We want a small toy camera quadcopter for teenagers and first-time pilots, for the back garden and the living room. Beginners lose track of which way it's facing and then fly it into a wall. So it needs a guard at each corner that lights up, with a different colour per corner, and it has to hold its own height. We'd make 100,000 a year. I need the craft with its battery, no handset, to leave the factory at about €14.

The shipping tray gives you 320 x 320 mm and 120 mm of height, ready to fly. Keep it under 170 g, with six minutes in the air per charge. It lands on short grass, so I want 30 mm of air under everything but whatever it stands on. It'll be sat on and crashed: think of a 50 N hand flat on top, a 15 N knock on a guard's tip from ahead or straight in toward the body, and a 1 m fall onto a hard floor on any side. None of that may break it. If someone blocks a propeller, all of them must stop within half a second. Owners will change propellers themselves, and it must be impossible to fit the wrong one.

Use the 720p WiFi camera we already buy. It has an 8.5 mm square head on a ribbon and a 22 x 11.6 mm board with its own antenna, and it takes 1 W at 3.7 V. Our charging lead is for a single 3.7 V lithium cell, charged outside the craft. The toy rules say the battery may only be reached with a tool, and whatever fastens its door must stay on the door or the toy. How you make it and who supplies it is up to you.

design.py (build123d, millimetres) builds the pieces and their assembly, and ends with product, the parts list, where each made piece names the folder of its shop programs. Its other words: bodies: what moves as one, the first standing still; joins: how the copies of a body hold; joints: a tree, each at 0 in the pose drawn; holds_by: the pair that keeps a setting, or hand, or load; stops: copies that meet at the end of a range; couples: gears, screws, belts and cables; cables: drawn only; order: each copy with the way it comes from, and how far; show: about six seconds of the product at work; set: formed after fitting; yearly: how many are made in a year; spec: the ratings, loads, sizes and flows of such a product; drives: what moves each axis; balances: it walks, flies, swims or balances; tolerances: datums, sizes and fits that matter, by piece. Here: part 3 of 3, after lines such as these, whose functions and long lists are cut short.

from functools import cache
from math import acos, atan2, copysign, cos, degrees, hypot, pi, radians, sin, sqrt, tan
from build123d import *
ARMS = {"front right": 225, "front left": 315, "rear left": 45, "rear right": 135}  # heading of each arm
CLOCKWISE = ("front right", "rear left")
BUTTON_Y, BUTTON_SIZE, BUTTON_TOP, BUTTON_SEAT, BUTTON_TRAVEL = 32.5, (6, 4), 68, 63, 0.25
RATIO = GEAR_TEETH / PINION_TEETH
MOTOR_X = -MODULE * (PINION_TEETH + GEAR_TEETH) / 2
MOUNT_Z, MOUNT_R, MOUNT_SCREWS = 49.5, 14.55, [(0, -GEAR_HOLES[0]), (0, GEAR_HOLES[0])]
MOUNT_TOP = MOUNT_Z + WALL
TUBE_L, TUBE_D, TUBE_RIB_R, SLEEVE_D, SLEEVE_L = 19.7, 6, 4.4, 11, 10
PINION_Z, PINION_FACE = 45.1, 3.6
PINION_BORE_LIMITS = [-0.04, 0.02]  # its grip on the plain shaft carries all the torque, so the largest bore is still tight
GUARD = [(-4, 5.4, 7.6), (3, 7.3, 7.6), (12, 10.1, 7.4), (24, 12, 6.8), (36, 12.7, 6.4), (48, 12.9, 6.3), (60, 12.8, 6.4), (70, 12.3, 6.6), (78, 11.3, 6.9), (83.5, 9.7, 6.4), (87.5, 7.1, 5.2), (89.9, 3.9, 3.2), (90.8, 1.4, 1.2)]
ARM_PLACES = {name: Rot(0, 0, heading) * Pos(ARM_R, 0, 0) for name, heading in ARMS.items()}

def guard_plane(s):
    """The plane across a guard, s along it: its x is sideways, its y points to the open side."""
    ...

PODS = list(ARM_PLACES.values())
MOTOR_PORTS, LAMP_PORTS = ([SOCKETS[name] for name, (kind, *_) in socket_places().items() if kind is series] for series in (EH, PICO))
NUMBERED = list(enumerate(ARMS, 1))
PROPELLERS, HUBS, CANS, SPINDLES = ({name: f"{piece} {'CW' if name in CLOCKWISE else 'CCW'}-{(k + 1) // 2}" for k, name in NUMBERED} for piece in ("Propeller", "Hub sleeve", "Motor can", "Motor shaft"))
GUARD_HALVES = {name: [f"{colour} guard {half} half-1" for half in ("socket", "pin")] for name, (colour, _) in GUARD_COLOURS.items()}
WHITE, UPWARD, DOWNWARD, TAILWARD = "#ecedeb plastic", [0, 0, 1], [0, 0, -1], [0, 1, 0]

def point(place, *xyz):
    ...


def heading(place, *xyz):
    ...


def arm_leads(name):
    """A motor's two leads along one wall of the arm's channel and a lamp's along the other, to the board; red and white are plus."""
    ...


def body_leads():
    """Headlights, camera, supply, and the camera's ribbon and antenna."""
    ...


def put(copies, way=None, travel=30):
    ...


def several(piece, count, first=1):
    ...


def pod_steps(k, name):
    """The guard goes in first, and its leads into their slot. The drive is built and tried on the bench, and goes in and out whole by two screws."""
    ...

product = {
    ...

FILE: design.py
    "joins": [
        *[join for k, name in NUMBERED for join in (
            [f"Bush-{2 * k - 1}", f"Motor mount-{k}", "press"], [f"Bush-{2 * k}", f"Motor mount-{k}", "press"], [CANS[name], f"Motor mount-{k}", "press"],
            [f"Pinion-{k}", SPINDLES[name], "press"], [f"Main gear-{k}", f"Rotor shaft-{k}", "press"], [HUBS[name], f"Rotor shaft-{k}", "press"],
            [*GUARD_HALVES[name], "weld"], [f"Motor socket-{k}", "Flight board-1", "solder"], [f"Motor plug-{k}", f"Motor socket-{k}", "press"],
        )],
        *[join for k in range(1, len(LAMP_PORTS) + 1) for join in ([f"Small socket-{k}", "Flight board-1", "solder"], [f"Small plug-{k}", f"Small socket-{k}", "press"])],
        *[join for k in (1, 2) for join in ([f"Skid-{k}", "Lower frame-1", "snap"], [f"Headlight LED-{k}", f"Headlight lens-{k}", "glue"])],
        ["Camera socket-1", "Flight board-1", "solder"], ["Camera plug-1", "Camera socket-1", "press"],
        ["Battery plug-1", "Battery socket-1", "press"], ["Switch body-1", "Flight board-1", "solder"],
        ["Radio antenna-1", "Flight board-1", "solder"], ["Battery pad-1", "Upper frame-1", "glue"], ["Spine-1", "Canopy-1", "glue"],
        ["Camera head-1", "Nose bezel-1", "glue"], ["Nose bezel-1", "Lower frame-1", "glue"], ["Canopy-1", "Upper frame-1", "snap"], ["Cover insert-1", "Upper frame-1", "press"],
        ["Barometer pad-1", "Flight board-1", "glue"],  # open-cell foam, glued at two edges only, so that the sensor's port stays free
    ],
    "joints": [
        *[{"name": f"{name} {part}", "type": "hinge", "on": "frame", "moves": f"{name} {part}", "at": point(ARM_PLACES[name], x, 0, z), "axis": DOWNWARD if name in CLOCKWISE else UPWARD}
          for name in ARMS for part, x, z in (("rotor", 0, MOUNT_Z + TUBE_L / 2), ("motor", MOTOR_X, MOUNT_TOP))],
        {"name": "power button", "type": "slide", "on": "frame", "moves": "button", "at": [0, BUTTON_Y, BUTTON_TOP], "axis": DOWNWARD, "range": [0, BUTTON_TRAVEL], "holds_by": ["Switch button-1", "Switch body-1"]},
    ],
    "stops": [{"joint": "power button", "at": BUTTON_TRAVEL, "between": ["Switch button-1", "Switch body-1"]}],
    "couples": [{"follows": f"{name} motor", "drive": f"{name} rotor", "ratio": -RATIO, "between": [f"Pinion-{k}", f"Main gear-{k}"]} for k, name in NUMBERED],
    # A motor gives 0.75 mN m an ampere above 0.15 A, and the gear stage passes 90%: rated at 1.5 A, peak at 2.05 A, just under the board's limit.
    # A propeller lifts 37 g at 4100 rpm with 5.1 mN m (hover). At full throttle it lifts 56 g at 5050 rpm with 7.8 mN m on a fresh cell, and 46 g at 3.7 V.
    "drives": [{"joint": f"{name} rotor", "by": [CANS[name], SPINDLES[name]], "rated": 0.0056, "peak": 0.0078, "speed": 30300, "brake": False} for name in ARMS],
    "balances": True,
    "tolerances": {"Pinion": {"features": [{"at": [0, 0, PINION_FACE / 2], "size": PINION_BORE_LIMITS}]}},
    # Rails: VBAT, from the cell through the BT2.0 pair (9 A) on the board's lead J1, 3.7 V, 5 A in hover and under 9 A at peak; +3V0, from regulator U5 on VBAT, 3.0 V, 60 mA.
    # Motors: low-side MOSFETs Q1 to Q4 with flyback diodes, EH plugs J2 to J5 (3 A), two 0.8 leads through each arm (the motors are ordered with leads of 130). No encoders.
    # Brakes: P-channel MOSFETs Q8 to Q11, one across each motor, their gates pulled up to VBAT and drawn down together by Q12 once Q1 to Q4 are off. They slow a turning rotor but hold no standing one.
    # A blocked motor would draw 6 A. U1 reads each one's 20 milliohm shunt through an amplifier (U6 to U9, 0.4 V an ampere) and holds it to 2.1 A by the pulse width; if that is under a half for 0.2 s, the rotor is blocked, and all four are cut and braked.
    # Guard light strings (40 mA each) and headlights (15 mA each): MOSFET Q5 and a resistor each, PicoBlade plugs J6 to J11, two 0.6 leads each.
    # Camera (0.3 A): VBAT through MOSFET Q6 and ZH plug J12, which fits no lamp's socket, two 0.6 leads; a ribbon joins its head to its board.
    # Motion sensor U3 and barometer U4: I2C on the board. Radio U2: SPI on the board, wire antenna.
    # Power button SW1 carries under 1 mA. It wakes U5, and through Q7 holds U1 in reset: the gates' pull-downs then cut all four motors without any program, and after a second press +3V0 drops.
    # In flight U1 stops the motors on the handset's command. The cell's protection board is the fuse; its thermistor trips that board alone.
    "cables": [lead for name in ARMS for lead in arm_leads(name)] + body_leads(),
    "order": [
        put("Upper frame-1"), put("Cover insert-1", DOWNWARD, 10), put("Battery pad-1", DOWNWARD, 15),
        *[step for k, name in NUMBERED for step in pod_steps(k, name)],
        {"group": "camera", "steps": [put("Nose bezel-1"), put(["Camera WiFi board-1", "Camera head-1"], TAILWARD, 10)]},
        {"group": "belly", "steps": [put("Lower frame-1"), {"put": ["@camera"], "path": [[0, 4, 0], [0, 0, 20]]}, put(several("Camera screw", 2), UPWARD)]},
        put("@belly", DOWNWARD), put(several("Frame screw", 4) + several("Arm screw", 4), DOWNWARD),
        {"group": "board", "steps": [put("Flight board-1"), put(["Switch body-1", "Switch button-1"], UPWARD, 10), put(several("Motor socket", 4) + several("Small socket", 6) + ["Camera socket-1"], UPWARD, 10),
                                     put("Barometer pad-1", UPWARD, 10), put("Radio antenna-1", UPWARD, 10)]},
        put("@board", UPWARD), put(several("Board screw", 2), UPWARD), put(several("Motor plug", 4) + several("Small plug", 6) + ["Camera plug-1"], UPWARD, 15),
        *[step for k in (1, 2) for step in ({"group": f"headlight {k}", "steps": [put(f"Headlight lens-{k}"), put(f"Headlight LED-{k}", TAILWARD, 12)]}, put(f"@headlight {k}", UPWARD))],
        put("Power button-1", UPWARD),
        {"group": "canopy", "steps": [put("Canopy-1"), put("Spine-1", UPWARD, 15)]},
        put("@canopy", UPWARD), put(several("Canopy screw", 2), DOWNWARD),
        put(several("Skid", 2), DOWNWARD, 15),
        put(PROPELLERS.values(), UPWARD, 15), put(several("Propeller screw", 4), UPWARD),
        put("Battery-1", TAILWARD, 75), {"group": "supply", "steps": [put("Battery socket-1"), put("Battery plug-1", (1, 0, 0), 10)]}, put("@supply", TAILWARD),
        put("Battery cover-1", TAILWARD, 45), put("Cover screw-1", DOWNWARD),
    ],
    "show": [
        {"move": {"power button": BUTTON_TRAVEL}, "seconds": 0.4}, {"move": {"power button": 0}, "light": True, "seconds": 0.4},
        {"move": {f"{name} rotor": 360 for name in ARMS}, "seconds": 1.5}, {"move": {f"{name} rotor": 2880 for name in ARMS}, "seconds": 4, "steady": True},
    ],
    # Loads: a flat hand on the canopy, and a knock on a guard's tip, along its arm and from ahead.
    "spec": {"grams": 130, "volts": 3.7, "watts": 17, "run_hours": 0.1, "loads": [
        {"on": "Canopy-1", "newtons": 50, "way": DOWNWARD},
        {"on": GUARD_HALVES["front right"][0], "newtons": 15, "way": heading(PODS[0], -1, 0, 0), "at": point(PODS[0], *guard_plane(GUARD[-3][0]).origin)},
        {"on": GUARD_HALVES["front left"][0], "newtons": 15, "way": TAILWARD, "at": point(PODS[1], *guard_plane(GUARD[-3][0]).origin)},
    ]},
}
